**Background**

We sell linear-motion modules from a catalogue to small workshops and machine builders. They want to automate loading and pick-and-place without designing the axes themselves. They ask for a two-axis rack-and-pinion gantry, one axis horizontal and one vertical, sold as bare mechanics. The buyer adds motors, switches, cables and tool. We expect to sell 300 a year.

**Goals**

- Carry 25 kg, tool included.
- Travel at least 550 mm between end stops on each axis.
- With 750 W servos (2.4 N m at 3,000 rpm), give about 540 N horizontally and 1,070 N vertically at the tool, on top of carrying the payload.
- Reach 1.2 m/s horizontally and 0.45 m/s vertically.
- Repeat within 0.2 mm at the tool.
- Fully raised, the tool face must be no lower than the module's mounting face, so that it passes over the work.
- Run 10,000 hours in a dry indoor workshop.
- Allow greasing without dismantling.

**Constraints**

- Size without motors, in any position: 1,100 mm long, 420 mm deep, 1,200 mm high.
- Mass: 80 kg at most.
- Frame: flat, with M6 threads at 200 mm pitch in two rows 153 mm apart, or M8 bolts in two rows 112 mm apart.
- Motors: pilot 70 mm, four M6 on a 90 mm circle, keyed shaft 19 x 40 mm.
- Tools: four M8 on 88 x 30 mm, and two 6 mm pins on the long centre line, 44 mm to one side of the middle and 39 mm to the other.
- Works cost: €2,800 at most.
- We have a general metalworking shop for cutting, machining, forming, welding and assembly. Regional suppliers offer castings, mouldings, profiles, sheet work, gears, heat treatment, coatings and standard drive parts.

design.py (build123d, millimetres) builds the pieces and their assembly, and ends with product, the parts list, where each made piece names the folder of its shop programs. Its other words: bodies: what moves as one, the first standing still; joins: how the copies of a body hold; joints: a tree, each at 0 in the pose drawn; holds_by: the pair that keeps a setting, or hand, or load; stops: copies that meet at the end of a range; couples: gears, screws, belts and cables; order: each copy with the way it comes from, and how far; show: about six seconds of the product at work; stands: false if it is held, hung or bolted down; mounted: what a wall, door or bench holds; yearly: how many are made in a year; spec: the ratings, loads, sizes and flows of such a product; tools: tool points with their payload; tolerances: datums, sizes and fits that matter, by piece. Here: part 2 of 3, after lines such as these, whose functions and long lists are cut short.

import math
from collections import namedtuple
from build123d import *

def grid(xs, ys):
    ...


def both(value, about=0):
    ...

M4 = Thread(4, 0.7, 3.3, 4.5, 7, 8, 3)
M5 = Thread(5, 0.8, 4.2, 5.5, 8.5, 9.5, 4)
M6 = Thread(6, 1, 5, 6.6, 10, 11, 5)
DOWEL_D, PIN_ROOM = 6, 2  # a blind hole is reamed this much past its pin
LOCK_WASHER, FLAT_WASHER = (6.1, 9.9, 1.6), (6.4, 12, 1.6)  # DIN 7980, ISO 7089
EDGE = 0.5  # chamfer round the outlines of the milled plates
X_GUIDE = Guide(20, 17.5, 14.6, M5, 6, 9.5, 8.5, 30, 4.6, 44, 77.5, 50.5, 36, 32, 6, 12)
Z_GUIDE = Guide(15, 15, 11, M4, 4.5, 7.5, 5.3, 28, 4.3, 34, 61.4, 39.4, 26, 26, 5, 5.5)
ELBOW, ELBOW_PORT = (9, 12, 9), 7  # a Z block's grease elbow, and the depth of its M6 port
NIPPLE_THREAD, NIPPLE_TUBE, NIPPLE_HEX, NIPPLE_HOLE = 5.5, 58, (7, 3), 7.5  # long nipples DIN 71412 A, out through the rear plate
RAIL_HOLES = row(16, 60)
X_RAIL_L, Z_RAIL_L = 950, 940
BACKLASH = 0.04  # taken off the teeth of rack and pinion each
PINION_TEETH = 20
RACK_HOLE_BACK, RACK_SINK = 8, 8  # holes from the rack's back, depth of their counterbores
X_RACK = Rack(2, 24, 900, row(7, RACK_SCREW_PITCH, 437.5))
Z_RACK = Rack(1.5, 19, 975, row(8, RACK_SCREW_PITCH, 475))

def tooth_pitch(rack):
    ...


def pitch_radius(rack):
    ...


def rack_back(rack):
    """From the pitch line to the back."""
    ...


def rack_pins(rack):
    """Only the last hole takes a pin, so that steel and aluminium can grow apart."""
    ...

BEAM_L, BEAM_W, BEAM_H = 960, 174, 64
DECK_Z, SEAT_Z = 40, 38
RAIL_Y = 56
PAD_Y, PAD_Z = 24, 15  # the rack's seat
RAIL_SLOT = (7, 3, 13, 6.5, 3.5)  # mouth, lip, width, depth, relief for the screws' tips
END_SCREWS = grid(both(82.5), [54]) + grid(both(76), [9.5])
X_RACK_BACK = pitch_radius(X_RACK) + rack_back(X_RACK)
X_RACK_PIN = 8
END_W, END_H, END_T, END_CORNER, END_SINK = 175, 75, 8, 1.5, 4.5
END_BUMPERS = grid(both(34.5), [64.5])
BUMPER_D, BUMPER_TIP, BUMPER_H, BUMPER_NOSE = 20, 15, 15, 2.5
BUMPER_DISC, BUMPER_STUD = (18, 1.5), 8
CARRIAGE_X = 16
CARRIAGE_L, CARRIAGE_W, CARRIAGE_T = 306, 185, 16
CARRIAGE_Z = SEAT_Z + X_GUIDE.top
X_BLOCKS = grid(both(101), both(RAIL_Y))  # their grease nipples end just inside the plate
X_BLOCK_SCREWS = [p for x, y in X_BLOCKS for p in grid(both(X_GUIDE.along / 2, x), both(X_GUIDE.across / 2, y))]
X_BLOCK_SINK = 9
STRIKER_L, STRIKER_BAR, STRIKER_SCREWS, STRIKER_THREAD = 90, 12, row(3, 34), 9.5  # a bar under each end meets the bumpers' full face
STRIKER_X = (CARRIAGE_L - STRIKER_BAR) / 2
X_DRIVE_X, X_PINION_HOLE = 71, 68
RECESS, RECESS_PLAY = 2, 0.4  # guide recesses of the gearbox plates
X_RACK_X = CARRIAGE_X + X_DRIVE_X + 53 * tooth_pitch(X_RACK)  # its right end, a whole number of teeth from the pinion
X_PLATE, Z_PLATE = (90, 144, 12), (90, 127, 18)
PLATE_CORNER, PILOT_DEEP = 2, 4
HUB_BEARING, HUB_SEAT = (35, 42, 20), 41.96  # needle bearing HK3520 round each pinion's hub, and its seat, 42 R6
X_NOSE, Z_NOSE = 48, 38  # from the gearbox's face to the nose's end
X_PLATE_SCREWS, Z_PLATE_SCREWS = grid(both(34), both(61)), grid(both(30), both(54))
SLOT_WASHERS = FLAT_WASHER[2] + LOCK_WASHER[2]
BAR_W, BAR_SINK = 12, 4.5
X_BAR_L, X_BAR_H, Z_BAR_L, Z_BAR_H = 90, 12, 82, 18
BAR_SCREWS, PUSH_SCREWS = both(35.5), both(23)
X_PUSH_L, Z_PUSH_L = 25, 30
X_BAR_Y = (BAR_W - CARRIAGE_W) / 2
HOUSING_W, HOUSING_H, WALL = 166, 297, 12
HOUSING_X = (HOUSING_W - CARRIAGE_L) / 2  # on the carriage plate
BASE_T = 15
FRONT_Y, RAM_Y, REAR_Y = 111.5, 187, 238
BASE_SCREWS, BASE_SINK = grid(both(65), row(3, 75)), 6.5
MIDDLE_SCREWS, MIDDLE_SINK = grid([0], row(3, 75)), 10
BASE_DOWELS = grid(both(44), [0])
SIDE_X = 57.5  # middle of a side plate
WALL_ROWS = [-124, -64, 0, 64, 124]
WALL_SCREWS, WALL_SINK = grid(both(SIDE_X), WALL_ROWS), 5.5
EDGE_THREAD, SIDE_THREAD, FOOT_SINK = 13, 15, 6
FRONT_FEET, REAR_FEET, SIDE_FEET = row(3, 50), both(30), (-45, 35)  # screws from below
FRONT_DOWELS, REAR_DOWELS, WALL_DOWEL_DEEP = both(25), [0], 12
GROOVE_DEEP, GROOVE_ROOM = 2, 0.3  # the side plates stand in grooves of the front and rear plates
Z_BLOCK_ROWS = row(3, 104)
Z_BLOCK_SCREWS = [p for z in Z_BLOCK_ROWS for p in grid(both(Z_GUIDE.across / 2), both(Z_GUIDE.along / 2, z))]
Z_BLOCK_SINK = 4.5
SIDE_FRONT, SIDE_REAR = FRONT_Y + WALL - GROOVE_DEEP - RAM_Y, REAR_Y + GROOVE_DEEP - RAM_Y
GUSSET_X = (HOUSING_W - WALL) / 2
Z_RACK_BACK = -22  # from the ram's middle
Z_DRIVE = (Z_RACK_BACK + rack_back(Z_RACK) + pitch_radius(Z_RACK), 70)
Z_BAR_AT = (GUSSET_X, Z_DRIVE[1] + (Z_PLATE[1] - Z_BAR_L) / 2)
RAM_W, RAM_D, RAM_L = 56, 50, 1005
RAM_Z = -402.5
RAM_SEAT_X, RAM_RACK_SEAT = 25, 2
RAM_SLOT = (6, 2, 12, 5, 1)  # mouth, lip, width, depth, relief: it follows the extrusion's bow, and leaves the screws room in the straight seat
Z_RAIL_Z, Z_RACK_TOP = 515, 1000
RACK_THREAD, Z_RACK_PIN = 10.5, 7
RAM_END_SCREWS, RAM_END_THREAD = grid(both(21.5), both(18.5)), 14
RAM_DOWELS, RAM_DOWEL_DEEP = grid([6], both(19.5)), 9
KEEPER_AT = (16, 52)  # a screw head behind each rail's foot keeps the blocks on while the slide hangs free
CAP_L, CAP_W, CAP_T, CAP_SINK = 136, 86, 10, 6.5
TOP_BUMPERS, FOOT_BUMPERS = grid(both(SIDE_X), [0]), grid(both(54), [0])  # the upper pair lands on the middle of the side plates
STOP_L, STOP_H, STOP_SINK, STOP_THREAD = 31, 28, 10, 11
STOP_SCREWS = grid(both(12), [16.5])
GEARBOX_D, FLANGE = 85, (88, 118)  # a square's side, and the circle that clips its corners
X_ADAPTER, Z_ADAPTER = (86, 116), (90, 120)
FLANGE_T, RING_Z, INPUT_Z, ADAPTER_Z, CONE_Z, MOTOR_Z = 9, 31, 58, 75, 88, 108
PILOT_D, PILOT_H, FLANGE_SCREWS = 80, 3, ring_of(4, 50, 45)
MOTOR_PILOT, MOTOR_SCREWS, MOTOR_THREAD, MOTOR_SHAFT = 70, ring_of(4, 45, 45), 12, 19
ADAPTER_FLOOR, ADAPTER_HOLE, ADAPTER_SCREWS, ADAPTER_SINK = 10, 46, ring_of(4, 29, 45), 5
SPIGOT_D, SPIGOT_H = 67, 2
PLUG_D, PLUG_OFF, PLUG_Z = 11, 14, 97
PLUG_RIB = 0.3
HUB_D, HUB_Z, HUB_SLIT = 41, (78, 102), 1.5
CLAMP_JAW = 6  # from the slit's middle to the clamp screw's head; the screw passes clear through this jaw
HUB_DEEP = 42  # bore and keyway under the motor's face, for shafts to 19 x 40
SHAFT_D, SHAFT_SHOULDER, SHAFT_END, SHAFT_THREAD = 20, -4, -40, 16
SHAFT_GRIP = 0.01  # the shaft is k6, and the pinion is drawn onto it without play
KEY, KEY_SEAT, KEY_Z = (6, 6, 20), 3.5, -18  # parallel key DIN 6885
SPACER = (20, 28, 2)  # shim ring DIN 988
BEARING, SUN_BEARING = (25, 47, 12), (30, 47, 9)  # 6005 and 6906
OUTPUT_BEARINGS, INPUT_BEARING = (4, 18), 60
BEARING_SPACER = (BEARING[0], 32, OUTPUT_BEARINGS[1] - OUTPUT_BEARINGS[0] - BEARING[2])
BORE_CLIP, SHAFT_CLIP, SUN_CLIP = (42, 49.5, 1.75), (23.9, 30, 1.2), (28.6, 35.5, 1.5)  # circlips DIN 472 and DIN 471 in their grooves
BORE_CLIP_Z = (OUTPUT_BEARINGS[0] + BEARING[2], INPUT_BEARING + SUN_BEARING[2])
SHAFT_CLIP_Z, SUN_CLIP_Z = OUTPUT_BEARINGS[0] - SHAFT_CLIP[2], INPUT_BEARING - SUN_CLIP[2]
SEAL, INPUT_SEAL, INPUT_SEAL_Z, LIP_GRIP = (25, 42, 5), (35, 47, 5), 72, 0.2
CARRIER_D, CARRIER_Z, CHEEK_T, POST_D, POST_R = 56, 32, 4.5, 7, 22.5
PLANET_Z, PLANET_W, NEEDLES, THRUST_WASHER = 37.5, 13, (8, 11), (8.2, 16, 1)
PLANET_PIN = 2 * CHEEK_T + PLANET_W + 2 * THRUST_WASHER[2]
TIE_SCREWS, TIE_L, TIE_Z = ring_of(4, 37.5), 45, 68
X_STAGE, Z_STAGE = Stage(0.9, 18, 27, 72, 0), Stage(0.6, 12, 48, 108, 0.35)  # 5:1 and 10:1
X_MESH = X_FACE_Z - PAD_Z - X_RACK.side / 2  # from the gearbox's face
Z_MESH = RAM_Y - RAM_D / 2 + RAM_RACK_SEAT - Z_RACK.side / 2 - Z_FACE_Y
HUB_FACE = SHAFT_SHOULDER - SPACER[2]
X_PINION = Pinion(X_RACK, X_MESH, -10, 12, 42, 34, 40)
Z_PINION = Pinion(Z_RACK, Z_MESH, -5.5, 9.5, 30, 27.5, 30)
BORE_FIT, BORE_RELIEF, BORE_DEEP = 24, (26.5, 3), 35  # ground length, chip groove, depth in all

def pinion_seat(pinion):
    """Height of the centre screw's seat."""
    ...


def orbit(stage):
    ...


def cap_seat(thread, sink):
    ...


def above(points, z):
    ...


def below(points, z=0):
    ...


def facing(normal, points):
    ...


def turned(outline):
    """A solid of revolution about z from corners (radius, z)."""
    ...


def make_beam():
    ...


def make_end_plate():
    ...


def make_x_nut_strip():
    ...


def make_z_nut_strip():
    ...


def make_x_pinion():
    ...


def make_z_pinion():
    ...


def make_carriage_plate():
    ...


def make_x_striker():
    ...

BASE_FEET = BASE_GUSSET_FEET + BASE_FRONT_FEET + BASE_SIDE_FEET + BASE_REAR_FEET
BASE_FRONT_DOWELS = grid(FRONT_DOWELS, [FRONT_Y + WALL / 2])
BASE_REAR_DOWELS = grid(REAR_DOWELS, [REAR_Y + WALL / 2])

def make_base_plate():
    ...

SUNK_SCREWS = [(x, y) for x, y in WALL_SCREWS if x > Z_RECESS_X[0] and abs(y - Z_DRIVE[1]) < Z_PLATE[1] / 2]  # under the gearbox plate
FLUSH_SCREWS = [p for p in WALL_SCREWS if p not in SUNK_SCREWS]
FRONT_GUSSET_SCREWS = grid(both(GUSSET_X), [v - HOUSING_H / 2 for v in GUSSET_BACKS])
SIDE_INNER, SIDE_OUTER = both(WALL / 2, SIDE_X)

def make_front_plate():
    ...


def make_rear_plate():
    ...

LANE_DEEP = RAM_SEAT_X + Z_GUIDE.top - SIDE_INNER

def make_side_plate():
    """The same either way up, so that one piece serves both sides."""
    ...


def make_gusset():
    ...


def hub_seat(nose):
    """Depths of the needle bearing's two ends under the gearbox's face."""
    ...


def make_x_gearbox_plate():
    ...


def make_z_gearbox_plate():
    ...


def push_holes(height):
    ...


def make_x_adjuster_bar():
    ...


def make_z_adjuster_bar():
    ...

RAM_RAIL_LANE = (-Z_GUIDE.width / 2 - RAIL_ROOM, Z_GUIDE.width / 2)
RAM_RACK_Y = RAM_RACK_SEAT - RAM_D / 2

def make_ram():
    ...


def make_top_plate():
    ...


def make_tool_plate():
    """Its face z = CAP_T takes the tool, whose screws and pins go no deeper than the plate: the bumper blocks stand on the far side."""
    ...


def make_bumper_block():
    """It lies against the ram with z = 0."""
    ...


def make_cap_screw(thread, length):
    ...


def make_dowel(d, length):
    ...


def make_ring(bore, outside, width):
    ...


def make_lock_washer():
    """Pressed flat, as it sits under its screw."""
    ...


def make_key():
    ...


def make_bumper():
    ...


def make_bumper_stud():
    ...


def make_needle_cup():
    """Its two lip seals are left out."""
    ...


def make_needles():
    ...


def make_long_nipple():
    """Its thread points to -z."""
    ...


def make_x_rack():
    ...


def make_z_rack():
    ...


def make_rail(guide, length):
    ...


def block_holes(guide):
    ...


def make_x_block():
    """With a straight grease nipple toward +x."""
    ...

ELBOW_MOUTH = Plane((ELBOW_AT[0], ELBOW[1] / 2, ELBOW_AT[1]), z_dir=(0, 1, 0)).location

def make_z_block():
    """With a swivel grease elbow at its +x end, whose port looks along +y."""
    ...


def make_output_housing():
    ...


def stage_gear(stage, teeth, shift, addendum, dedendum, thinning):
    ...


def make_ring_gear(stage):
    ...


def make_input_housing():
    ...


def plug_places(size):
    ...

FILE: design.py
def make_motor_adapter(size):
    floor, corner = ADAPTER_Z + ADAPTER_FLOOR, size[1] / 2
    with BuildPart() as adapter:
        add(turned([(SPIGOT_D / 2, ADAPTER_Z), (GEARBOX_D / 2, ADAPTER_Z), (corner, CONE_Z), (corner, MOTOR_Z), (MOTOR_PILOT / 2 + EDGE, MOTOR_Z), (MOTOR_PILOT / 2, MOTOR_Z - EDGE),
                    (MOTOR_PILOT / 2, floor), (ADAPTER_HOLE / 2, floor), (ADAPTER_HOLE / 2, ADAPTER_Z + SPIGOT_H + EDGE), (SPIGOT_D / 2, ADAPTER_Z + SPIGOT_H + EDGE)]))
        Box(size[0], size[0], 3 * MOTOR_Z, mode=Mode.INTERSECT)
        with Locations(*above(MOTOR_SCREWS, MOTOR_Z)):
            Hole(M6.d / 2, MOTOR_THREAD)
        with Locations(*above(ADAPTER_SCREWS, floor)):
            cap_seat(M5, ADAPTER_SINK)
        with Locations(*plug_places(size)):  # the key reaches the hub's clamp screw through these
            Hole(PLUG_D / 2, size[0] / 4)
    return adapter.part


def make_plug():
    with BuildPart() as plug:
        add(turned([(0, -6), (PLUG_D / 2 - EDGE, -6), (PLUG_D / 2 + PLUG_RIB, -3.5), (PLUG_D / 2, -3), (PLUG_D / 2, 0),
                    (PLUG_D / 2 + 0.5, 0), (PLUG_D / 2 + 0.5, 1.5), (0, 1.5)]))
        fillet(plug.edges().filter_by(GeomType.CIRCLE).sort_by(Axis.Z)[-1], 1.2)
    return plug.part


KEY_PLACE = Plane((SHAFT_D / 2 - KEY_SEAT, 0, KEY_Z), x_dir=(0, 0, 1), z_dir=(1, 0, 0))


def make_output_shaft(stage):
    """The shaft, in one with the planets' cage. The planets go in between its posts, and their pins are pressed through both cheeks."""
    stub, journal, cheek = (SHAFT_D + SHAFT_GRIP) / 2, BEARING[0] / 2, CARRIER_Z + CHEEK_T
    room = PLANET_W + 2 * THRUST_WASHER[2]
    with BuildPart() as shaft:
        add(turned([(0, SHAFT_END), (stub - 1, SHAFT_END), (stub, SHAFT_END + 1), (stub, SHAFT_SHOULDER), (journal, SHAFT_SHOULDER), (journal, OUTPUT_BEARINGS[1] + BEARING[2]),
                    (journal + 3, OUTPUT_BEARINGS[1] + BEARING[2]), (journal + 3, CARRIER_Z), (CARRIER_D / 2, CARRIER_Z), (CARRIER_D / 2, cheek), (0, cheek)]))
        with BuildSketch(Plane.XY.offset(cheek)):
            with PolarLocations(POST_R, 3, 60):
                Circle(POST_D / 2)
        extrude(amount=room)
        with Locations((0, 0, cheek + room)):
            add(make_ring(BEARING[0] - 3, CARRIER_D, CHEEK_T))
        with Locations((0, 0, CARRIER_Z + PLANET_PIN)), PolarLocations(orbit(stage), 3):
            Hole(NEEDLES[0] / 2, PLANET_PIN)
        with Locations((0, 0, SHAFT_CLIP_Z)):
            add(make_ring(*SHAFT_CLIP), mode=Mode.SUBTRACT)
        with BuildSketch(KEY_PLACE):
            SlotOverall(KEY[2], KEY[0])
        extrude(amount=KEY[1], mode=Mode.SUBTRACT)
        with Locations(*below([(0, 0)], SHAFT_END)):
            Hole(M6.d / 2, SHAFT_THREAD)
    return shaft.part


def make_planet(stage):
    with BuildPart() as planet:
        with BuildSketch():
            add(stage_gear(stage, stage.planet, -stage.shift, 1, 1.25, BACKLASH), rotation=180 - 180 / stage.planet)
            Circle(NEEDLES[1] / 2, mode=Mode.SUBTRACT)
        extrude(amount=PLANET_W)
    return planet.part


def make_needle_cage():
    pitch, needle = sum(NEEDLES) / 4, (NEEDLES[1] - NEEDLES[0]) / 2 - 0.04
    with BuildPart() as cage:
        add(make_ring(2 * pitch - 0.6, 2 * pitch + 0.6, PLANET_W))
        with Locations((0, 0, PLANET_W / 2)), PolarLocations(pitch, 10):
            Cylinder(needle / 2, PLANET_W - 3)
    return cage.part


CLAMP_PLACE = Plane((PLUG_OFF + 0.5, CLAMP_JAW, PLUG_Z), z_dir=(0, 1, 0))


def make_sun_shaft(stage):
    """The sun gear on its slit clamping hub."""
    journal, (low, high), floor = SUN_BEARING[0] / 2, HUB_Z, MOTOR_Z - HUB_DEEP
    neck, foot, shoulder = stage.module * (stage.sun / 2 - 1.3), INPUT_Z - 1, INPUT_BEARING + SUN_BEARING[2]
    with BuildPart() as sun:
        extrude(Pos(0, 0, PLANET_Z) * stage_gear(stage, stage.sun, stage.shift, 0.9, 1.25, BACKLASH), amount=PLANET_W + 1, dir=(0, 0, 1))
        add(turned([(0, PLANET_Z + PLANET_W), (neck, PLANET_Z + PLANET_W), (neck, foot), (journal, foot), (journal, shoulder), (INPUT_SEAL[0] / 2, shoulder), (INPUT_SEAL[0] / 2, low),
                    (HUB_D / 2, low), (HUB_D / 2, high - EDGE), (HUB_D / 2 - EDGE, high), (MOTOR_SHAFT / 2, high), (MOTOR_SHAFT / 2, floor), (0, floor)]))
        with Locations((0, 0, SUN_CLIP_Z)):
            add(make_ring(*SUN_CLIP), mode=Mode.SUBTRACT)
        with Locations((0, 0, high)):
            Box(KEY[0], MOTOR_SHAFT / 2 + 2.8, high - floor, align=(Align.CENTER, Align.MIN, Align.MAX), mode=Mode.SUBTRACT)
            Box(HUB_D, HUB_SLIT, high - low - 4, align=(Align.MIN, Align.CENTER, Align.MAX), mode=Mode.SUBTRACT)
            with PolarLocations(15.5, 2, 180, 60):  # balancing holes
                Hole(2.5, 10)
        with Locations(CLAMP_PLACE):
            CounterBoreHole(M5.d / 2, M5.seat / 2, 0.01, 20)
            Hole(M5.clear / 2, CLAMP_JAW)
    return sun.part


def make_inner_ring(size):
    bore, outside, width = size
    with BuildPart() as ring:
        add(make_ring(bore, bore + 0.32 * (outside - bore), width))
        with Locations((0, 0, width / 2)):
            Torus((bore + outside) / 4, (outside - bore) / 7 + 0.05, mode=Mode.SUBTRACT)
    return ring.part


def make_outer_ring(size):
    """With its balls."""
    bore, outside, width = size
    with BuildPart() as ring:
        add(make_ring(outside - 0.32 * (outside - bore), outside, width))
        with Locations((0, 0, width / 2)), PolarLocations((bore + outside) / 4, 10, 18):
            Sphere((outside - bore) / 7)
    return ring.part


def make_circlip(size):
    """Without its lugs."""
    with BuildPart() as clip:
        add(make_ring(*size))
        Box(size[1], size[1] / 8, 3 * size[2], align=(Align.MIN, Align.CENTER, Align.CENTER), mode=Mode.SUBTRACT)
    return clip.part


def make_seal(size):
    lip, case, width = size[0] / 2, size[1] / 2, size[2]
    return turned([(lip + 1, 0), (case, 0), (case, width), (case - 1.5, width), (case - 1.5, 1.5), (lip + 2.5, 1.5), (lip + 2.5, width - 1), (lip + 1, width - 1), (lip - LIP_GRIP, width - 2.5), (lip + 1, width - 4)])


# Places

def frame(origin, x_dir, z_dir):
    return Plane(origin, x_dir=x_dir, z_dir=z_dir).location


def on(place, spots):
    return [place * spot for spot in spots]


BEAM_Z = CAP_T - RAM_Z  # the tool face stands at z = 0
AT_BEAM = Pos(0, 0, BEAM_Z)
AT_ENDS = [AT_BEAM * frame((s * BEAM_L / 2, 0, 0), (0, s, 0), (s, 0, 0)) for s in (-1, 1)]
AT_X_RAILS = on(AT_BEAM, above(grid([0], both(RAIL_Y)), SEAT_Z))
AT_X_RACK = AT_BEAM * Pos(X_RACK_X, pitch_radius(X_RACK), PAD_Z + X_RACK.side / 2) * Rot(0, 0, 180)
AT_CARRIAGE = AT_BEAM * Pos(CARRIAGE_X, 0, CARRIAGE_Z)
AT_X_BLOCKS = [AT_CARRIAGE * Pos(x, y, -X_GUIDE.top) * Rot(0, 0, 180 * (x < 0)) for x, y in X_BLOCKS]
AT_STRIKERS = on(AT_CARRIAGE, above(grid(both(STRIKER_X), [0]), 0))
AT_BASE = AT_CARRIAGE * Pos(HOUSING_X, 0, CARRIAGE_T)
AT_HOUSING = AT_BASE * Pos(0, 0, BASE_T + HOUSING_H / 2)
AT_FRONT = AT_HOUSING * frame((0, FRONT_Y + WALL, 0), (1, 0, 0), (0, -1, 0))
AT_REAR = AT_HOUSING * frame((0, REAR_Y, 0), (-1, 0, 0), (0, 1, 0))
AT_SIDES = [AT_HOUSING * frame((s * SIDE_INNER, RAM_Y, 0), (0, 1, 0), (s, 0, 0)) for s in (-1, 1)]
AT_GUSSETS = [AT_BASE * frame((x + WALL / 2, FRONT_Y, BASE_T), (0, -1, 0), (-1, 0, 0)) for x in both(GUSSET_X)]
AT_Z_BLOCKS = [AT_HOUSING * frame((s * RAM_SEAT_X, RAM_Y, z), (0, 0, -s), (s, 0, 0)) for s in (-1, 1) for z in Z_BLOCK_ROWS]
AT_X_PLATE = AT_CARRIAGE * Pos(X_DRIVE_X, 0, CARRIAGE_T - RECESS)
AT_Z_PLATE = AT_FRONT * Pos(*Z_DRIVE, WALL - RECESS)
AT_SLOTS = on(AT_X_PLATE, above(X_PLATE_SCREWS, X_PLATE[2])) + on(AT_Z_PLATE, above(Z_PLATE_SCREWS, Z_PLATE[2]))
AT_X_BAR = AT_X_PLATE * Pos(0, X_BAR_Y, 0)
AT_Z_BAR = AT_FRONT * Pos(*Z_BAR_AT, WALL) * Rot(0, 0, 90)
AT_X_BOX = AT_X_PLATE * Pos(0, 0, X_PLATE[2]) * Rot(0, 0, 90)
AT_Z_BOX = AT_Z_PLATE * Pos(0, 0, Z_PLATE[2])
AT_HUB_BEARINGS = [box * Pos(0, 0, -hub_seat(nose)[1]) for box, nose in ((AT_X_BOX, X_NOSE), (AT_Z_BOX, Z_NOSE))]
AT_RAM = AT_BEAM * Pos(CARRIAGE_X + HOUSING_X, RAM_Y, RAM_Z)
AT_Z_RAILS = [AT_RAM * frame((s * RAM_SEAT_X, 0, Z_RAIL_Z), (0, 0, 1), (s, 0, 0)) for s in (-1, 1)]
AT_Z_RACK = AT_RAM * frame((Z_RACK_BACK + rack_back(Z_RACK), RAM_RACK_Y - Z_RACK.side / 2, Z_RACK_TOP), (0, 0, -1), (0, -1, 0))
AT_TOP, AT_TOOL = AT_RAM * Pos(0, 0, RAM_L), AT_RAM * Rot(180, 0, 0)
AT_STOPS = [AT_RAM * frame((s * RAM_W / 2, 0, 0), (0, s, 0), (s, 0, 0)) for s in (-1, 1)]
AT_X_BUMPERS = [p for end in AT_ENDS for p in on(end, above(END_BUMPERS, 0))]
AT_Z_BUMPERS = on(AT_TOP, above(TOP_BUMPERS, 0)) + on(AT_RAM, below(FOOT_BUMPERS, STOP_H))
AT_KEEPERS = [AT_RAM * frame((s * RAM_W / 2, *KEEPER_AT), (0, s, 0), (s, 0, 0)) for s in (-1, 1)]


def rail_screws(places, guide):
    return [p for place in places for p in on(place, above(grid(RAIL_HOLES, [0]), guide.height - guide.sink))]


def rack_holes(place, rack, holes, z):
    return on(place, above(grid(holes, [RACK_HOLE_BACK - rack_back(rack)]), z))


def push_screws(place, height, length, reach):
    """Their tips bear on the gearbox plate, which is reach from the bar's middle."""
    return on(place * Pos(0, reach + BAR_W / 2 - length, 0), facing((0, -1, 0), push_holes(height)))


def planets(place, stage, z=PLANET_Z):
    return [place * Rot(0, 0, a) * Pos(orbit(stage), 0, z) for a in (0, 120, 240)]


def thrust_washers(place, stage):
    return planets(place, stage, PLANET_Z - THRUST_WASHER[2]) + planets(place, stage, PLANET_Z + PLANET_W)


def along(place, heights):
    return [place * Pos(0, 0, z) for z in heights]


if __name__ == "__main__":
    m4 = {length: make_cap_screw(M4, length) for length in (10, 12, 16, 25, TIE_L)}
    m5 = {length: make_cap_screw(M5, length) for length in (10, 12, 16, 20, 25, 30)}
    m6 = {length: make_cap_screw(M6, length) for length in (16, 20, 25, 30, 40)}
    dowel, long_dowel, short_dowel = make_dowel(DOWEL_D, 24), make_dowel(DOWEL_D, 30), make_dowel(DOWEL_D, 16)
    end_plate, side_plate, gusset, striker, bumper_block = make_end_plate(), make_side_plate(), make_gusset(), make_x_striker(), make_bumper_block()
    bumper, bumper_stud, long_nipple, needle_cup, needles = make_bumper(), make_bumper_stud(), make_long_nipple(), make_needle_cup(), make_needles()
    x_strip, x_rail, x_block = make_x_nut_strip(), make_rail(X_GUIDE, X_RAIL_L), make_x_block()
    z_strip, z_rail, z_block = make_z_nut_strip(), make_rail(Z_GUIDE, Z_RAIL_L), make_z_block()
    output_housing, input_housing, plug, lock_washer = make_output_housing(), make_input_housing(), make_plug(), make_lock_washer()
    seal, input_seal, flat_washer = make_seal(SEAL), make_seal(INPUT_SEAL), make_ring(*FLAT_WASHER)
    inner_ring, outer_ring, sun_inner_ring, sun_outer_ring = make_inner_ring(BEARING), make_outer_ring(BEARING), make_inner_ring(SUN_BEARING), make_outer_ring(SUN_BEARING)
    bore_clip, shaft_clip, sun_clip, bearing_spacer = make_circlip(BORE_CLIP), make_circlip(SHAFT_CLIP), make_circlip(SUN_CLIP), make_ring(*BEARING_SPACER)
    planet_pin, needle_cage, thrust_washer = make_dowel(NEEDLES[0], PLANET_PIN), make_needle_cage(), make_ring(*THRUST_WASHER)
    x_planet, z_planet, key, spacer = make_planet(X_STAGE), make_planet(Z_STAGE), make_key(), make_ring(*SPACER)
    boxes = (AT_X_BOX, AT_Z_BOX)
    assembly = Compound(children=[
        AT_BEAM * make_beam(),  # Beam-1
        *[p * Pos(0, 0, -RAIL_SLOT[1]) * x_strip for p in AT_X_RAILS],  # X nut strip
        *[p * x_rail for p in AT_X_RAILS],  # X rail
        *[p * m5[20] for p in rail_screws(AT_X_RAILS, X_GUIDE)],  # X rail screw
        AT_X_RACK * make_x_rack(),  # X rack-1
        *[p * m6[25] for p in rack_holes(AT_X_RACK, X_RACK, X_RACK.screws, X_RACK.side / 2 - RACK_SINK)],  # X rack screw
        *[p * long_dowel for p in rack_holes(AT_X_RACK, X_RACK, rack_pins(X_RACK)[-1:], -X_RACK.side / 2 - X_RACK_PIN)],  # X rack dowel
        *[p * end_plate for p in AT_ENDS],  # End plate
        *[p * m4[12] for end in AT_ENDS for p in on(end, above(END_SCREWS, END_T - END_SINK))],  # End plate screw, thread lock
        *[p * bumper for p in AT_X_BUMPERS],  # X bumper
        *[p * x_block for p in AT_X_BLOCKS],  # X block
        AT_CARRIAGE * make_carriage_plate(),  # Carriage plate-1
        *[p * m5[12] for p in on(AT_CARRIAGE, above(X_BLOCK_SCREWS, CARRIAGE_T - X_BLOCK_SINK))],  # X block screw
        *[p * striker for p in AT_STRIKERS],  # X striker
        *[p * m6[20] for place in AT_STRIKERS for p in on(place, below(grid([0], STRIKER_SCREWS), -STRIKER_BAR))],  # Striker screw, thread lock
        AT_BASE * make_base_plate(),  # Base plate-1
        *[p * m6[20] for p in on(AT_BASE, above(BASE_SCREWS, BASE_T - BASE_SINK) + above(MIDDLE_SCREWS, BASE_T - MIDDLE_SINK))],  # Base screw, thread lock
        *[p * dowel for p in on(AT_BASE, below(BASE_DOWELS, BASE_T - 2))],  # Base dowel
        *[p * dowel for p in on(AT_BASE, below(BASE_FRONT_DOWELS, BASE_T + WALL_DOWEL_DEEP))],  # Front plate dowel
        *[p * dowel for p in on(AT_BASE, below(BASE_REAR_DOWELS, BASE_T + WALL_DOWEL_DEEP))],  # Rear plate dowel
        *[p * m5[20] for p in on(AT_BASE, below(BASE_FEET, FOOT_SINK))],  # Foot screw
        AT_FRONT * make_front_plate(),  # Front plate-1
        *[p * m5[16] for p in on(AT_FRONT, above(FLUSH_SCREWS, WALL - WALL_SINK) + above(SUNK_SCREWS, WALL - RECESS - WALL_SINK))],  # Front plate screw, thread lock
        *[p * gusset for p in AT_GUSSETS],  # Gusset
        *[p * m5[16] for p in on(AT_FRONT, below(FRONT_GUSSET_SCREWS, WALL_SINK))],  # Gusset screw
        *[p * side_plate for p in AT_SIDES],  # Side plate
        *[p * z_block for p in AT_Z_BLOCKS],  # Z block
        *[p * ELBOW_MOUTH * long_nipple for p in AT_Z_BLOCKS],  # Z grease nipple
        *[p * m4[10] for side in AT_SIDES for p in on(side, above(Z_BLOCK_SCREWS, WALL - Z_BLOCK_SINK))],  # Z block screw
        AT_REAR * make_rear_plate(),  # Rear plate-1
        *[p * m5[16] for p in on(AT_REAR, above(WALL_SCREWS, WALL - WALL_SINK))],  # Rear plate screw
        AT_X_PLATE * make_x_gearbox_plate(),  # X gearbox plate-1
        *[p * m6[25] for p in on(AT_X_PLATE, above(X_PLATE_SCREWS, X_PLATE[2] + SLOT_WASHERS))],  # X plate screw
        AT_X_BAR * make_x_adjuster_bar(),  # X adjuster bar-1
        *[p * m4[16] for p in on(AT_X_BAR, above(grid(BAR_SCREWS, [0]), X_BAR_H - BAR_SINK))],  # X bar screw
        AT_Z_PLATE * make_z_gearbox_plate(),  # Z gearbox plate-1
        *[p * m6[30] for p in on(AT_Z_PLATE, above(Z_PLATE_SCREWS, Z_PLATE[2] + SLOT_WASHERS))],  # Z plate screw
        AT_Z_BAR * make_z_adjuster_bar(),  # Z adjuster bar-1
        *[p * m4[25] for p in on(AT_Z_BAR, above(grid(BAR_SCREWS, [0]), Z_BAR_H - BAR_SINK))],  # Z bar screw
        *[p * m5[X_PUSH_L] for p in push_screws(AT_X_BAR, X_BAR_H, X_PUSH_L, -X_BAR_Y - X_PLATE[1] / 2)],  # X push screw, thread lock
        *[p * m5[Z_PUSH_L] for p in push_screws(AT_Z_BAR, Z_BAR_H, Z_PUSH_L, Z_BAR_AT[0] - Z_DRIVE[0] - Z_PLATE[0] / 2)],  # Z push screw, thread lock
        AT_X_BOX * output_housing,  # X gearbox output housing-1
        AT_X_BOX * make_ring_gear(X_STAGE),  # X gearbox ring gear-1
        AT_X_BOX * input_housing,  # X gearbox input housing-1
        *[p * m4[TIE_L] for p in on(AT_X_BOX, above(TIE_SCREWS, TIE_Z))],  # X gearbox tie bolt
        AT_X_BOX * Pos(0, 0, -PILOT_H) * seal,  # X gearbox output seal-1
        AT_X_BOX * Pos(0, 0, INPUT_SEAL_Z) * input_seal,  # X gearbox input seal-1
        *[p * outer_ring for p in along(AT_X_BOX, OUTPUT_BEARINGS)],  # X gearbox bearing outer ring
        *[p * inner_ring for p in along(AT_X_BOX, OUTPUT_BEARINGS)],  # X gearbox bearing inner ring
        AT_X_BOX * Pos(0, 0, INPUT_BEARING) * sun_outer_ring,  # X gearbox input bearing outer ring-1
        AT_X_BOX * Pos(0, 0, INPUT_BEARING) * sun_inner_ring,  # X gearbox input bearing inner ring-1
        AT_X_BOX * Pos(0, 0, BORE_CLIP_Z[0]) * bearing_spacer,  # X gearbox bearing spacer-1
        *[p * bore_clip for p in along(AT_X_BOX, BORE_CLIP_Z)],  # X gearbox bore circlip
        AT_X_BOX * Pos(0, 0, SHAFT_CLIP_Z) * shaft_clip,  # X gearbox output circlip-1
        AT_X_BOX * Pos(0, 0, SUN_CLIP_Z) * sun_clip,  # X gearbox input circlip-1
        AT_X_BOX * make_output_shaft(X_STAGE),  # X gearbox output shaft-1
        *[p * planet_pin for p in planets(AT_X_BOX, X_STAGE, CARRIER_Z)],  # X gearbox planet pin
        *[p * x_planet for p in planets(AT_X_BOX, X_STAGE)],  # X gearbox planet
        *[p * needle_cage for p in planets(AT_X_BOX, X_STAGE)],  # X gearbox needle cage
        *[p * thrust_washer for p in thrust_washers(AT_X_BOX, X_STAGE)],  # X gearbox thrust washer
        AT_X_BOX * make_sun_shaft(X_STAGE),  # X gearbox sun shaft-1
        AT_X_BOX * CLAMP_PLACE.location * m5[16],  # X gearbox hub bolt-1
        AT_X_BOX * make_motor_adapter(X_ADAPTER),  # X motor adapter-1
        AT_Z_BOX * output_housing,  # Z gearbox output housing-1
        AT_Z_BOX * make_ring_gear(Z_STAGE),  # Z gearbox ring gear-1
        AT_Z_BOX * input_housing,  # Z gearbox input housing-1
        *[p * m4[TIE_L] for p in on(AT_Z_BOX, above(TIE_SCREWS, TIE_Z))],  # Z gearbox tie bolt
        AT_Z_BOX * Pos(0, 0, -PILOT_H) * seal,  # Z gearbox output seal-1
        AT_Z_BOX * Pos(0, 0, INPUT_SEAL_Z) * input_seal,  # Z gearbox input seal-1
        *[p * outer_ring for p in along(AT_Z_BOX, OUTPUT_BEARINGS)],  # Z gearbox bearing outer ring
        *[p * inner_ring for p in along(AT_Z_BOX, OUTPUT_BEARINGS)],  # Z gearbox bearing inner ring
        AT_Z_BOX * Pos(0, 0, INPUT_BEARING) * sun_outer_ring,  # Z gearbox input bearing outer ring-1
        AT_Z_BOX * Pos(0, 0, INPUT_BEARING) * sun_inner_ring,  # Z gearbox input bearing inner ring-1
        AT_Z_BOX * Pos(0, 0, BORE_CLIP_Z[0]) * bearing_spacer,  # Z gearbox bearing spacer-1
        *[p * bore_clip for p in along(AT_Z_BOX, BORE_CLIP_Z)],  # Z gearbox bore circlip
        AT_Z_BOX * Pos(0, 0, SHAFT_CLIP_Z) * shaft_clip,  # Z gearbox output circlip-1
        AT_Z_BOX * Pos(0, 0, SUN_CLIP_Z) * sun_clip,  # Z gearbox input circlip-1
        AT_Z_BOX * make_output_shaft(Z_STAGE),  # Z gearbox output shaft-1
        *[p * planet_pin for p in planets(AT_Z_BOX, Z_STAGE, CARRIER_Z)],  # Z gearbox planet pin
        *[p * z_planet for p in planets(AT_Z_BOX, Z_STAGE)],  # Z gearbox planet
        *[p * needle_cage for p in planets(AT_Z_BOX, Z_STAGE)],  # Z gearbox needle cage
        *[p * thrust_washer for p in thrust_washers(AT_Z_BOX, Z_STAGE)],  # Z gearbox thrust washer
        AT_Z_BOX * make_sun_shaft(Z_STAGE),  # Z gearbox sun shaft-1
        AT_Z_BOX * CLAMP_PLACE.location * m5[16],  # Z gearbox hub bolt-1
        AT_Z_BOX * make_motor_adapter(Z_ADAPTER),  # Z motor adapter-1
        *[p * m5[12] for box in boxes for p in on(box, above(ADAPTER_SCREWS, ADAPTER_Z + ADAPTER_FLOOR - ADAPTER_SINK))],  # Adapter screw
        *[p * plug for p in on(AT_X_BOX, plug_places(X_ADAPTER)) + on(AT_Z_BOX, plug_places(Z_ADAPTER))],  # Access plug
        *[p * m6[20] for box in boxes for p in on(box, above(FLANGE_SCREWS, FLANGE_T + LOCK_WASHER[2]))],  # Flange screw, thread lock
        *[p * lock_washer for box in boxes for p in on(box, above(FLANGE_SCREWS, FLANGE_T))],  # Flange washer
        *[p * flat_washer for p in AT_SLOTS],  # Slot washer
        *[p * Pos(0, 0, FLAT_WASHER[2]) * lock_washer for p in AT_SLOTS],  # Plate washer
        *[p * needle_cup for p in AT_HUB_BEARINGS],  # Hub bearing cup
        *[p * needles for p in AT_HUB_BEARINGS],  # Hub bearing needles
        *[box * KEY_PLACE.location * key for box in boxes],  # Key
        *[box * Pos(0, 0, HUB_FACE) * spacer for box in boxes],  # Pinion spacer
        AT_X_BOX * Pos(0, 0, -X_MESH) * make_x_pinion(),  # X pinion-1
        AT_X_BOX * below([(0, 0)], pinion_seat(X_PINION) - X_MESH)[0] * m6[X_PINION.screw_l],  # X pinion screw, thread lock-1
        AT_Z_BOX * Pos(0, 0, -Z_MESH) * make_z_pinion(),  # Z pinion-1
        AT_Z_BOX * below([(0, 0)], pinion_seat(Z_PINION) - Z_MESH)[0] * m6[Z_PINION.screw_l],  # Z pinion screw, thread lock-1
        AT_RAM * make_ram(),  # Ram-1
        *[p * Pos(0, 0, -RAM_SLOT[1]) * z_strip for p in AT_Z_RAILS],  # Z nut strip
        *[p * z_rail for p in AT_Z_RAILS],  # Z rail
        *[p * m4[16] for p in rail_screws(AT_Z_RAILS, Z_GUIDE)],  # Z rail screw
        *[p * m5[10] for p in AT_KEEPERS],  # Block stop screw, thread lock
        AT_Z_RACK * make_z_rack(),  # Z rack-1
        *[p * m6[20] for p in rack_holes(AT_Z_RACK, Z_RACK, Z_RACK.screws, Z_RACK.side / 2 - RACK_SINK)],  # Z rack screw
        *[p * dowel for p in rack_holes(AT_Z_RACK, Z_RACK, rack_pins(Z_RACK)[-1:], -Z_RACK.side / 2 - Z_RACK_PIN)],  # Z rack dowel
        AT_TOP * make_top_plate(),  # Top plate-1
        AT_TOOL * make_tool_plate(),  # Tool plate-1
        *[p * m6[16] for cap in (AT_TOP, AT_TOOL) for p in on(cap, above(RAM_END_SCREWS, CAP_T - CAP_SINK))],  # Ram end screw, thread lock
        *[p * short_dowel for p in on(AT_RAM, below(RAM_DOWELS, RAM_DOWEL_DEEP))],  # Tool plate dowel
        *[p * bumper_block for p in AT_STOPS],  # Bumper block
        *[p * m5[30] for stop in AT_STOPS for p in on(stop, above(STOP_SCREWS, STOP_L - STOP_SINK))],  # Bumper block screw
        *[p * bumper for p in AT_Z_BUMPERS],  # Z bumper
        *[p * bumper_stud for p in AT_X_BUMPERS + AT_Z_BUMPERS],  # Bumper stud, thread lock
    ])


# The product

def copies(name, last, first=1):
    return [f"{name}-{k}" for k in range(first, last + 1)]


def point(place, *offset):
    return [round(v, 3) for v in (place * Pos(*offset or (0, 0, 0))).position]


def made(folder, material="aluminium 6061-T6", finish="anodised aluminium"):
    return {"folder": folder, "material": material, "finish": finish}


def screw(size):
    return {"bought": f"ISO4762 {size}", "finish": "blackened steel"}


def threads(thread, points, top, depth):
    return [{"male": False, "d": thread.d, "pitch": thread.pitch, "from": [x, y, top], "to": [x, y, top - depth]} for x, y in points]


def guide_pieces(axis, guide, length, rating, rail_grams, block_grams, ports=()):
    unit = {"bought": f"profile rail and carriage {guide.width}, standard, {length} long, {rating} kN", "material": "bearing steel", "finish": "ground steel"}
    return {f"{axis} rail": {**unit, "grams": rail_grams},
            f"{axis} block": {**unit, "grams": block_grams, "threads": [*threads(guide.screw, block_holes(guide), guide.top, guide.deep), *ports]}}


def stud(thread, start, end):
    return [{"male": True, "d": thread.d, "pitch": thread.pitch, "from": [0, 0, start], "to": [0, 0, end]}]


def rack_piece(rack, grams):
    return {"bought": f"helical rack module {rack.module}, right hand, {rack.side} x {rack.side}, {rack.length} long, C45, teeth hardened and ground, quality 6",
            "material": "steel C45", "finish": "blackened steel", "grams": grams}


def ratio(stage):
    return 1 + stage.ring // stage.sun


GEARBOX_CASE = {"output housing": 1, "ring gear": 1, "input housing": 1, "tie bolt": 4, "output seal": 1, "input seal": 1, "bearing outer ring": 2, "input bearing outer ring": 1, "bore circlip": 2}
GEARBOX_OUTPUT = {"output shaft": 1, "bearing inner ring": 2, "bearing spacer": 1, "output circlip": 1, "planet pin": 3, "thrust washer": 6}
GEARBOX_INPUT = {"sun shaft": 1, "input bearing inner ring": 1, "input circlip": 1, "hub bolt": 1}
GEARBOX_COUNTS = {**GEARBOX_CASE, **GEARBOX_OUTPUT, **GEARBOX_INPUT, "planet": 3, "needle cage": 3}

def gearbox_pieces(axis, stage, adapter_size, adapter_finish):
    def part(material, finish, grams, **more):
        return {"bought": f"planetary gearbox, frame 90, {ratio(stage)}:1", "material": material, "finish": finish, "grams": grams, **more}

    parts = {
        "output housing": part("aluminium", "#26282c paint", 480),
        "ring gear": part("steel", "#a89880 paint", 610),
        "input housing": part("aluminium", "#26282c paint", 215, threads=threads(M5, ADAPTER_SCREWS, ADAPTER_Z + SPIGOT_H, MOTOR_THREAD)),
        "tie bolt": part("steel", "blackened steel", 5),
        "output seal": part("rubber NBR", "black rubber", 8),
        "input seal": part("rubber NBR", "black rubber", 7),
        "bearing outer ring": part("bearing steel", "ground steel", 54),
        "bearing inner ring": part("bearing steel", "ground steel", 26),
        "input bearing outer ring": part("bearing steel", "ground steel", 30),
        "input bearing inner ring": part("bearing steel", "ground steel", 18),
        "bearing spacer": part("steel", "ground steel", 5),
        "bore circlip": part("spring steel", "blackened steel", 6),
        "output circlip": part("spring steel", "blackened steel", 2),
        "input circlip": part("spring steel", "blackened steel", 3),
        "planet pin": part("bearing steel", "ground steel", 9),
        "output shaft": part("steel", "ground steel", 390, threads=threads(M6, [(0, 0)], SHAFT_END, -SHAFT_THREAD)),
        "planet": part("steel", "ground steel", 45),
        "needle cage": part("bearing steel", "ground steel", 3),
        "thrust washer": part("steel", "ground steel", 1),
        "sun shaft": part("steel", "bright steel", 260),
        "hub bolt": part("steel", "blackened steel", 4),
    }
    adapter = {"bought": f"servo motor adapter {adapter_size[0]} square, pilot 70, holes 90", "material": "aluminium", "finish": adapter_finish, "inside": "aluminium", "grams": 370,
               "threads": threads(M6, MOTOR_SCREWS, MOTOR_Z, MOTOR_THREAD)}
    return {**{f"{axis} gearbox {name}": entry for name, entry in parts.items()}, f"{axis} motor adapter": adapter}


def gearbox_copies(axis, *names):
    return [copy for name in names or GEARBOX_COUNTS for copy in copies(f"{axis} gearbox {name}", GEARBOX_COUNTS[name])]


def gearbox_case(axis):
    return gearbox_copies(axis, *GEARBOX_CASE) + [f"{axis} motor adapter-1"]


def drive_bodies(axis, k):
    return {f"{axis} pinion": [f"{axis} pinion-1", f"{axis} pinion screw, thread lock-1", f"Key-{k}", f"Pinion spacer-{k}", f"Hub bearing needles-{k}", *gearbox_copies(axis, *GEARBOX_OUTPUT)],
            f"{axis} input": gearbox_copies(axis, *GEARBOX_INPUT),
            **{f"{axis} planet {n}": [f"{axis} gearbox planet-{n}", f"{axis} gearbox needle cage-{n}"] for n in (1, 2, 3)}}


def drive_joints(axis, place, stage, way):
    def hinge(name, carrier, at):
        return {"name": name, "type": "hinge", "on": carrier, "moves": name, "at": at, "axis": way}

    return [hinge(f"{axis} pinion", "carriage", point(place, 0, 0, OUTPUT_BEARINGS[1])), hinge(f"{axis} input", "carriage", point(place, 0, 0, INPUT_BEARING)),
            *[hinge(f"{axis} planet {n}", f"{axis} pinion", point(p)) for n, p in enumerate(planets(place, stage), 1)]]


def drive_couples(axis, rack, stage, sense):
    shaft = f"{axis} gearbox output shaft-1"
    return [{"follows": f"{axis} pinion", "drive": axis, "ratio": sense * 360 / (PINION_TEETH * tooth_pitch(rack)), "between": [f"{axis} pinion-1", f"{axis} rack-1"]},
            {"follows": f"{axis} input", "drive": f"{axis} pinion", "ratio": ratio(stage), "between": [f"{axis} gearbox sun shaft-1", shaft], "unit": True},
            *[{"follows": f"{axis} planet {n}", "drive": f"{axis} pinion", "ratio": -stage.ring / stage.planet, "between": [f"{axis} gearbox planet-{n}", shaft], "unit": True} for n in (1, 2, 3)]]


UP, DOWN, LEFT, RIGHT, FORE, AFT = [0, 0, 1], [0, 0, -1], [-1, 0, 0], [1, 0, 0], [0, -1, 0], [0, 1, 0]


def put(names, way, travel):
    return {"put": names, "from": way, "travel": travel}


def bumper_steps(axis, first, way):
    """A pair of bumpers, screwed in by their studs."""
    k = first + 4 * (axis == "Z")
    return [put([f"{axis} bumper-{first + n}", f"Bumper stud, thread lock-{k + n}"], way, 20) for n in (0, 1)]


def gearbox_group(axis, k, back, key_side):
    return {"group": f"{axis} gearbox", "steps": [
        {"put": gearbox_copies(axis)},
        put([f"Pinion spacer-{k}"], back, 45),
        put([f"Key-{k}"], key_side, 10)]}


def drive_group(axis, k, out, back, plug_sides):
    return {"group": f"{axis} drive", "steps": [
        {"put": [f"{axis} gearbox plate-1"]},
        put([f"Hub bearing cup-{k}", f"Hub bearing needles-{k}"], out, 50),
        put([f"@{axis} gearbox"], out, 50),
        put(copies("Flange washer", 4 * k, 4 * k - 3), out, 110),
        put(copies("Flange screw, thread lock", 4 * k, 4 * k - 3), out, 110),
        put([f"{axis} motor adapter-1"], out, 40),
        put(copies("Adapter screw", 4 * k, 4 * k - 3), out, 50),
        put([f"Access plug-{2 * k - 1}"], plug_sides[0], 15),
        put([f"Access plug-{2 * k}"], plug_sides[1], 15),
        put([f"{axis} pinion-1"], back, 50),
        put([f"{axis} pinion screw, thread lock-1"], back, 60)]}


def work(axis, rack, stage):
    """One turn of the input."""
    return {"drive": f"{axis} input", "by": "motor", "out": axis, "rated": SERVO_TORQUE, "newtons": THRUST[axis], "travel": round(PINION_TEETH * tooth_pitch(rack) / ratio(stage), 2)}


def held(datums, *features):
    return {"general": "ISO 2768-mK", "datums": datums, "features": list(features)}


def faces(band, *points):
    return [{"at": list(p), "place": band} for p in points]


def drive_tolerances(axis, size, nose, pinion, guided):
    """guided: points on the plate's two edges that slide in the recess."""
    fit = pinion.mesh + HUB_FACE - BORE_FIT / 2
    pilot, seat = [PILOT_D / 2, 0, size[2] - PILOT_DEEP / 2], [HUB_SEAT / 2, 0, size[2] - sum(hub_seat(nose)) / 2]
    bore, race = [-SHAFT_D / 2, 0, fit], [-HUB_BEARING[0] / 2, 0, fit]
    return {f"{axis} gearbox plate": held([[0, size[0] / 2, size[2]], pilot], {"at": pilot, "size": "H7", "ra": 1.6}, {"at": seat, "size": "JS6", "position": 0.02, "ra": 0.8}, *faces(0.05, *guided)),
            f"{axis} pinion": {"general": "ISO 2768-fH", "features": [{"at": bore, "size": "H6", "ra": 0.8}, {"at": race, "size": "h5", "position": 0.01, "ra": 0.2}]}}


def seat_tolerances():
    """The guides ask for seats that are parallel within 0.04 over their length."""
    rail, middle, groove = RAIL_Y + X_GUIDE.width / 3, RAM_L / 2, GROOVE_DEEP / 2
    shoulder = lambda s: [s * (RAM_SEAT_X + 1), RAM_RAIL_LANE[1], middle]
    seat = lambda s: [s * RAM_SEAT_X, Z_GUIDE.width / 3, middle]
    floors = [(x, WALL_ROWS[3] / 2, GROOVE_DEEP) for x in both(SIDE_X)]
    return {
        "Beam": held([[0, 0, 0], [0, RAIL_Y - X_GUIDE.width / 2, SEAT_Z + 1]], *faces(0.02, (0, -rail, SEAT_Z), (0, rail, SEAT_Z), (0, X_RACK_BACK, (PAD_Z + DECK_Z) / 2)), *faces(0.05, (0, PAD_Y + 2, PAD_Z))),
        "Ram": held([seat(-1), shoulder(-1)], *faces(0.02, seat(1), shoulder(1), (Z_RACK_BACK, RAM_RACK_Y - 1, middle)), *faces(0.05, (Z_RACK_BACK + 3, RAM_RACK_Y, middle))),
        "Carriage plate": held([[0, 0, 0]], *faces(0.03, (0, 0, CARRIAGE_T)), *faces(0.05, *[(x, 0, CARRIAGE_T - RECESS / 2) for x in both((X_PLATE[0] + RECESS_PLAY) / 2, X_DRIVE_X)])),
        "Side plate": held([[SIDE_FRONT / 2, 0, 0], [SIDE_FRONT, WALL_ROWS[3] / 2, WALL / 2]], *faces(0.02, (0, 0, LANE_DEEP), (Z_GUIDE.block_w / 2, 0, LANE_DEEP / 2))),
        "Front plate": held([[0, 0, 0], [FRONT_DOWELS[1] / 2, -HOUSING_H / 2, WALL / 2]], *faces(0.02, (-SIDE_INNER, 0, groove), *floors),
                            *faces(0.05, *[(Z_DRIVE[0], y, WALL - RECESS / 2) for y in both((Z_PLATE[1] + RECESS_PLAY) / 2, Z_DRIVE[1])])),
        "Rear plate": held([[0, 0, 0], [REAR_FEET[1] / 2, -HOUSING_H / 2, WALL / 2]], *faces(0.02, (SIDE_INNER, 0, groove), *floors)),
    }


X_FREE = BEAM_L / 2 - BUMPER_H - CARRIAGE_L / 2
X_RANGE = [-X_FREE - CARRIAGE_X, X_FREE - CARRIAGE_X]
BASE_Z = CARRIAGE_Z + CARRIAGE_T
Z_RANGE = [BASE_Z + BASE_T + HOUSING_H - (RAM_Z + RAM_L - BUMPER_H), BASE_Z - (RAM_Z + STOP_H + BUMPER_H)]
PAYLOAD_KG = 25
SERVO_TORQUE, THRUST = 2400, {"X": 540, "Z": 1070}  # N mm of a 750 W servo; N at the tool
BUMPER = {"bought": "solid polyurethane stop buffer 20 x 15, 90 Shore A, stud M4 x 8, 3 kN, 8 J", "material": "TPU", "finish": "black rubber", "grams": 3.8}
HUB_BEARING_UNIT = {"bought": "drawn cup needle bearing HK3520 2RS, 35 x 42 x 20, sealed, 16.6 kN", "material": "bearing steel", "finish": "bright steel"}
ELBOW_THREAD = {"male": False, "d": M6.d, "pitch": M6.pitch, "from": point(ELBOW_MOUTH), "to": point(ELBOW_MOUTH, 0, 0, -ELBOW_PORT)}

# Electrics: none. The buyer fits the switches, the cable chains and two servos (a spring brake on Z); the ratings assume 750 W with absolute encoders.
product = {
    "name": "Two-axis rack-and-pinion gantry",
    "yearly": 300,
    "pieces": {
        "Beam": made("beam", "aluminium 6063-T6"),
        "End plate": made("end_plate"),
        "X nut strip": made("x_nut_strip", "mild steel S235", "blackened steel"),
        "Carriage plate": made("carriage_plate"),
        "X striker": made("x_striker", "mild steel S235", "blackened steel"),
        "Base plate": made("base_plate"),
        "Front plate": made("front_plate"),
        "Side plate": made("side_plate"),
        "Rear plate": made("rear_plate"),
        "Gusset": made("gusset"),
        "X gearbox plate": made("x_gearbox_plate"),
        "Z gearbox plate": made("z_gearbox_plate"),
        "X adjuster bar": made("x_adjuster_bar"),
        "Z adjuster bar": made("z_adjuster_bar"),
        "X pinion": made("x_pinion", "case-hardening steel 16MnCr5", "blackened steel"),
        "Z pinion": made("z_pinion", "case-hardening steel 16MnCr5", "blackened steel"),
        "Ram": made("ram", "aluminium 6063-T6"),
        "Z nut strip": made("z_nut_strip", "mild steel S235", "blackened steel"),
        "Top plate": made("top_plate"),
        "Tool plate": made("tool_plate"),
        "Bumper block": made("bumper_block"),
        **guide_pieces("X", X_GUIDE, X_RAIL_L, 17.8, 2100, 300),
        **guide_pieces("Z", Z_GUIDE, Z_RAIL_L, 11.4, 1360, 185, [ELBOW_THREAD]),
        "Z grease nipple": {"bought": "extended grease nipple M6, DIN 71412 A head, 74 long", "material": "zinc steel", "finish": "zinc steel", "grams": 14, "threads": stud(M6, 0, -NIPPLE_THREAD)},
        "X rack": rack_piece(X_RACK, 3620),
        "Z rack": rack_piece(Z_RACK, 2450),
        "Hub bearing cup": {**HUB_BEARING_UNIT, "grams": 24},
        "Hub bearing needles": {**HUB_BEARING_UNIT, "grams": 20},
        **gearbox_pieces("X", X_STAGE, X_ADAPTER, "#26282c paint"),
        **gearbox_pieces("Z", Z_STAGE, Z_ADAPTER, "aluminium"),
        "Access plug": {"bought": "ribbed rubber plug 11 mm, domed head", "material": "rubber NBR", "finish": "dark grey rubber", "grams": 1},
        "Key": {"bought": "parallel key DIN6885 A 6 x 6 x 20, steel C45", "material": "steel C45", "finish": "bright steel", "grams": 5.3},
        "Pinion spacer": {"bought": "shim ring 20 x 28 x 2, steel, DIN 988", "material": "steel", "finish": "bright steel", "grams": 4.7},
        **{name: {"bought": "spring lock washer M6, DIN 7980, square section, 6.1 x 9.9 x 1.6", "material": "spring steel", "finish": "blackened steel", "grams": 0.6}
           for name in ("Flange washer", "Plate washer")},
        "Z push screw, thread lock": {"bought": "socket cap screw M5 x 30, fully threaded, 12.9", "material": "steel", "finish": "blackened steel", "grams": 5.7, "threads": stud(M5, 0, -Z_PUSH_L)},
        "X bumper": BUMPER,
        "Z bumper": BUMPER,
        "Bumper stud, thread lock": {**BUMPER, "material": "zinc steel", "finish": "zinc steel", "grams": 3.8, "threads": stud(M4, 0, BUMPER_STUD)},
        "Slot washer": {"bought": "ISO7089 M6", "finish": "blackened steel"},
        "X rack dowel": {"bought": "ISO2338 6x30"},
        "Tool plate dowel": {"bought": "ISO2338 6x16"},
        **{name: {"bought": "ISO2338 6x24"} for name in ("Z rack dowel", "Base dowel", "Front plate dowel", "Rear plate dowel")},
        **{name: screw(size) for size, names in {
            "M4x10": ["Z block screw"], "M4x12": ["End plate screw, thread lock"], "M4x16": ["Z rail screw", "X bar screw"], "M4x25": ["Z bar screw"],
            "M5x10": ["Block stop screw, thread lock"], "M5x12": ["X block screw", "Adapter screw"], "M5x16": ["Front plate screw, thread lock", "Rear plate screw", "Gusset screw"],
            "M5x20": ["X rail screw", "Foot screw"], "M5x25": ["X push screw, thread lock"], "M5x30": ["Bumper block screw"],
            "M6x16": ["Ram end screw, thread lock"], "M6x20": ["Z rack screw", "Base screw, thread lock", "Flange screw, thread lock", "Striker screw, thread lock"],
            "M6x25": ["X rack screw", "X plate screw"], "M6x30": ["Z plate screw", "Z pinion screw, thread lock"], "M6x40": ["X pinion screw, thread lock"]}.items() for name in names},
    },
    "bodies": {
        "beam": ["Beam-1"],
        "carriage": ["Carriage plate-1", *copies("X block", 4), *copies("X block screw", 16), "Base plate-1", *copies("Base screw, thread lock", 9), *copies("Base dowel", 2),
                     *copies("X striker", 2), *copies("Striker screw, thread lock", 6), *copies("Hub bearing cup", 2), "Rear plate dowel-1",
                     *copies("Front plate dowel", 2), *copies("Foot screw", 15), "Front plate-1", *copies("Front plate screw, thread lock", 10), *copies("Gusset", 2), *copies("Gusset screw", 6),
                     *copies("Side plate", 2), *copies("Z block", 6), *copies("Z grease nipple", 6), *copies("Z block screw", 24), "Rear plate-1", *copies("Rear plate screw", 10),
                     "X gearbox plate-1", *copies("X plate screw", 4), "X adjuster bar-1", *copies("X bar screw", 2),
                     "Z gearbox plate-1", *copies("Z plate screw", 4), "Z adjuster bar-1", *copies("Z bar screw", 2), *copies("X push screw, thread lock", 2), *copies("Z push screw, thread lock", 2),
                     *gearbox_case("X"), *gearbox_case("Z"), *copies("Adapter screw", 8), *copies("Access plug", 4), *copies("Flange screw, thread lock", 8),
                     *copies("Flange washer", 8), *copies("Slot washer", 8), *copies("Plate washer", 8)],
        "ram": ["Ram-1", *copies("Z nut strip", 2), *copies("Z rail", 2), *copies("Z rail screw", 32), "Z rack-1", *copies("Z rack screw", 8), "Z rack dowel-1",
                "Top plate-1", "Tool plate-1", *copies("Ram end screw, thread lock", 8), *copies("Tool plate dowel", 2), *copies("Bumper block", 2), *copies("Bumper block screw", 4), *copies("Z bumper", 4),
                *copies("Bumper stud, thread lock", 8, 5), *copies("Block stop screw, thread lock", 2)],
        **drive_bodies("X", 1),
        **drive_bodies("Z", 2),
    },
    "joins": [["X rack dowel-1", "Beam-1", "press"], ["Z rack dowel-1", "Ram-1", "press"], ["Rear plate dowel-1", "Rear plate-1", "press"]]
             + [[cup, f"{axis} gearbox plate-1", "press"] for cup, axis in zip(copies("Hub bearing cup", 2), "XZ")]
             + [[pin, piece, "press"] for name, piece in (("Base dowel", "Base plate-1"), ("Front plate dowel", "Front plate-1"), ("Tool plate dowel", "Ram-1")) for pin in copies(name, 2)]
             + [[plug, f"{axis} motor adapter-1", "press"] for plug, axis in zip(copies("Access plug", 4), "XXZZ")],
    "joints": [
        {"name": "X", "type": "slide", "on": "beam", "moves": "carriage", "at": point(AT_CARRIAGE), "axis": RIGHT, "range": X_RANGE},
        # The module has no brake, and its drive runs backward. In use the buyer's brake motor holds Z (24 N m at the pinion against 5.7 with the payload).
        # Without it the ram sinks onto its upper bumpers, and it is parked there, or propped, before the motor, its hub or the gearbox plate is slackened
        {"name": "Z", "type": "slide", "on": "carriage", "moves": "ram", "at": point(AT_HOUSING, 0, RAM_Y, 0), "axis": UP, "range": Z_RANGE, "holds_by": "load"},
        *drive_joints("X", AT_X_BOX, X_STAGE, UP),
        *drive_joints("Z", AT_Z_BOX, Z_STAGE, FORE),
    ],
    "couples": drive_couples("X", X_RACK, X_STAGE, 1) + drive_couples("Z", Z_RACK, Z_STAGE, -1),
    # A pair of bumpers takes 16 J in 5.5 mm: either axis with its payload at 0.5 m/s and rated thrust. The buyer's limit switches must act first: on X from a higher speed, on Z for its motor's rotor
    "stops": [
        {"joint": "X", "at": X_RANGE[0], "between": ["X striker-1", "X bumper-1"]},
        {"joint": "X", "at": X_RANGE[1], "between": ["X striker-2", "X bumper-3"]},
        {"joint": "Z", "at": Z_RANGE[0], "between": ["Z bumper-1", "Side plate-1"]},
        {"joint": "Z", "at": Z_RANGE[1], "between": ["Z bumper-3", "Base plate-1"]},
    ],
    "tools": [{"on": "Tool plate-1", "at": point(AT_TOOL, 0, 0, CAP_T), "payload_kg": PAYLOAD_KG}],
    "order": [
        {"put": ["Beam-1"]},
        put(copies("X nut strip", 2), RIGHT, BEAM_L),
        put(copies("X rail", 2), UP, 40),
        put(copies("X rail screw", 32), UP, 50),
        put(["X rack-1"], UP, 60),
        put(copies("X rack screw", 7), UP, 70),
        put(["X rack dowel-1"], UP, 70),
        put(["X block-1", "X block-3"], LEFT, 450),
        put(["X block-2", "X block-4"], RIGHT, 420),
        {"group": "table", "steps": [{"put": ["Carriage plate-1"]}, put(copies("X striker", 2), DOWN, 20), put(copies("Striker screw, thread lock", 6), DOWN, 30)]},
        put(["@table"], UP, 40),
        put(copies("X block screw", 16), UP, 30),
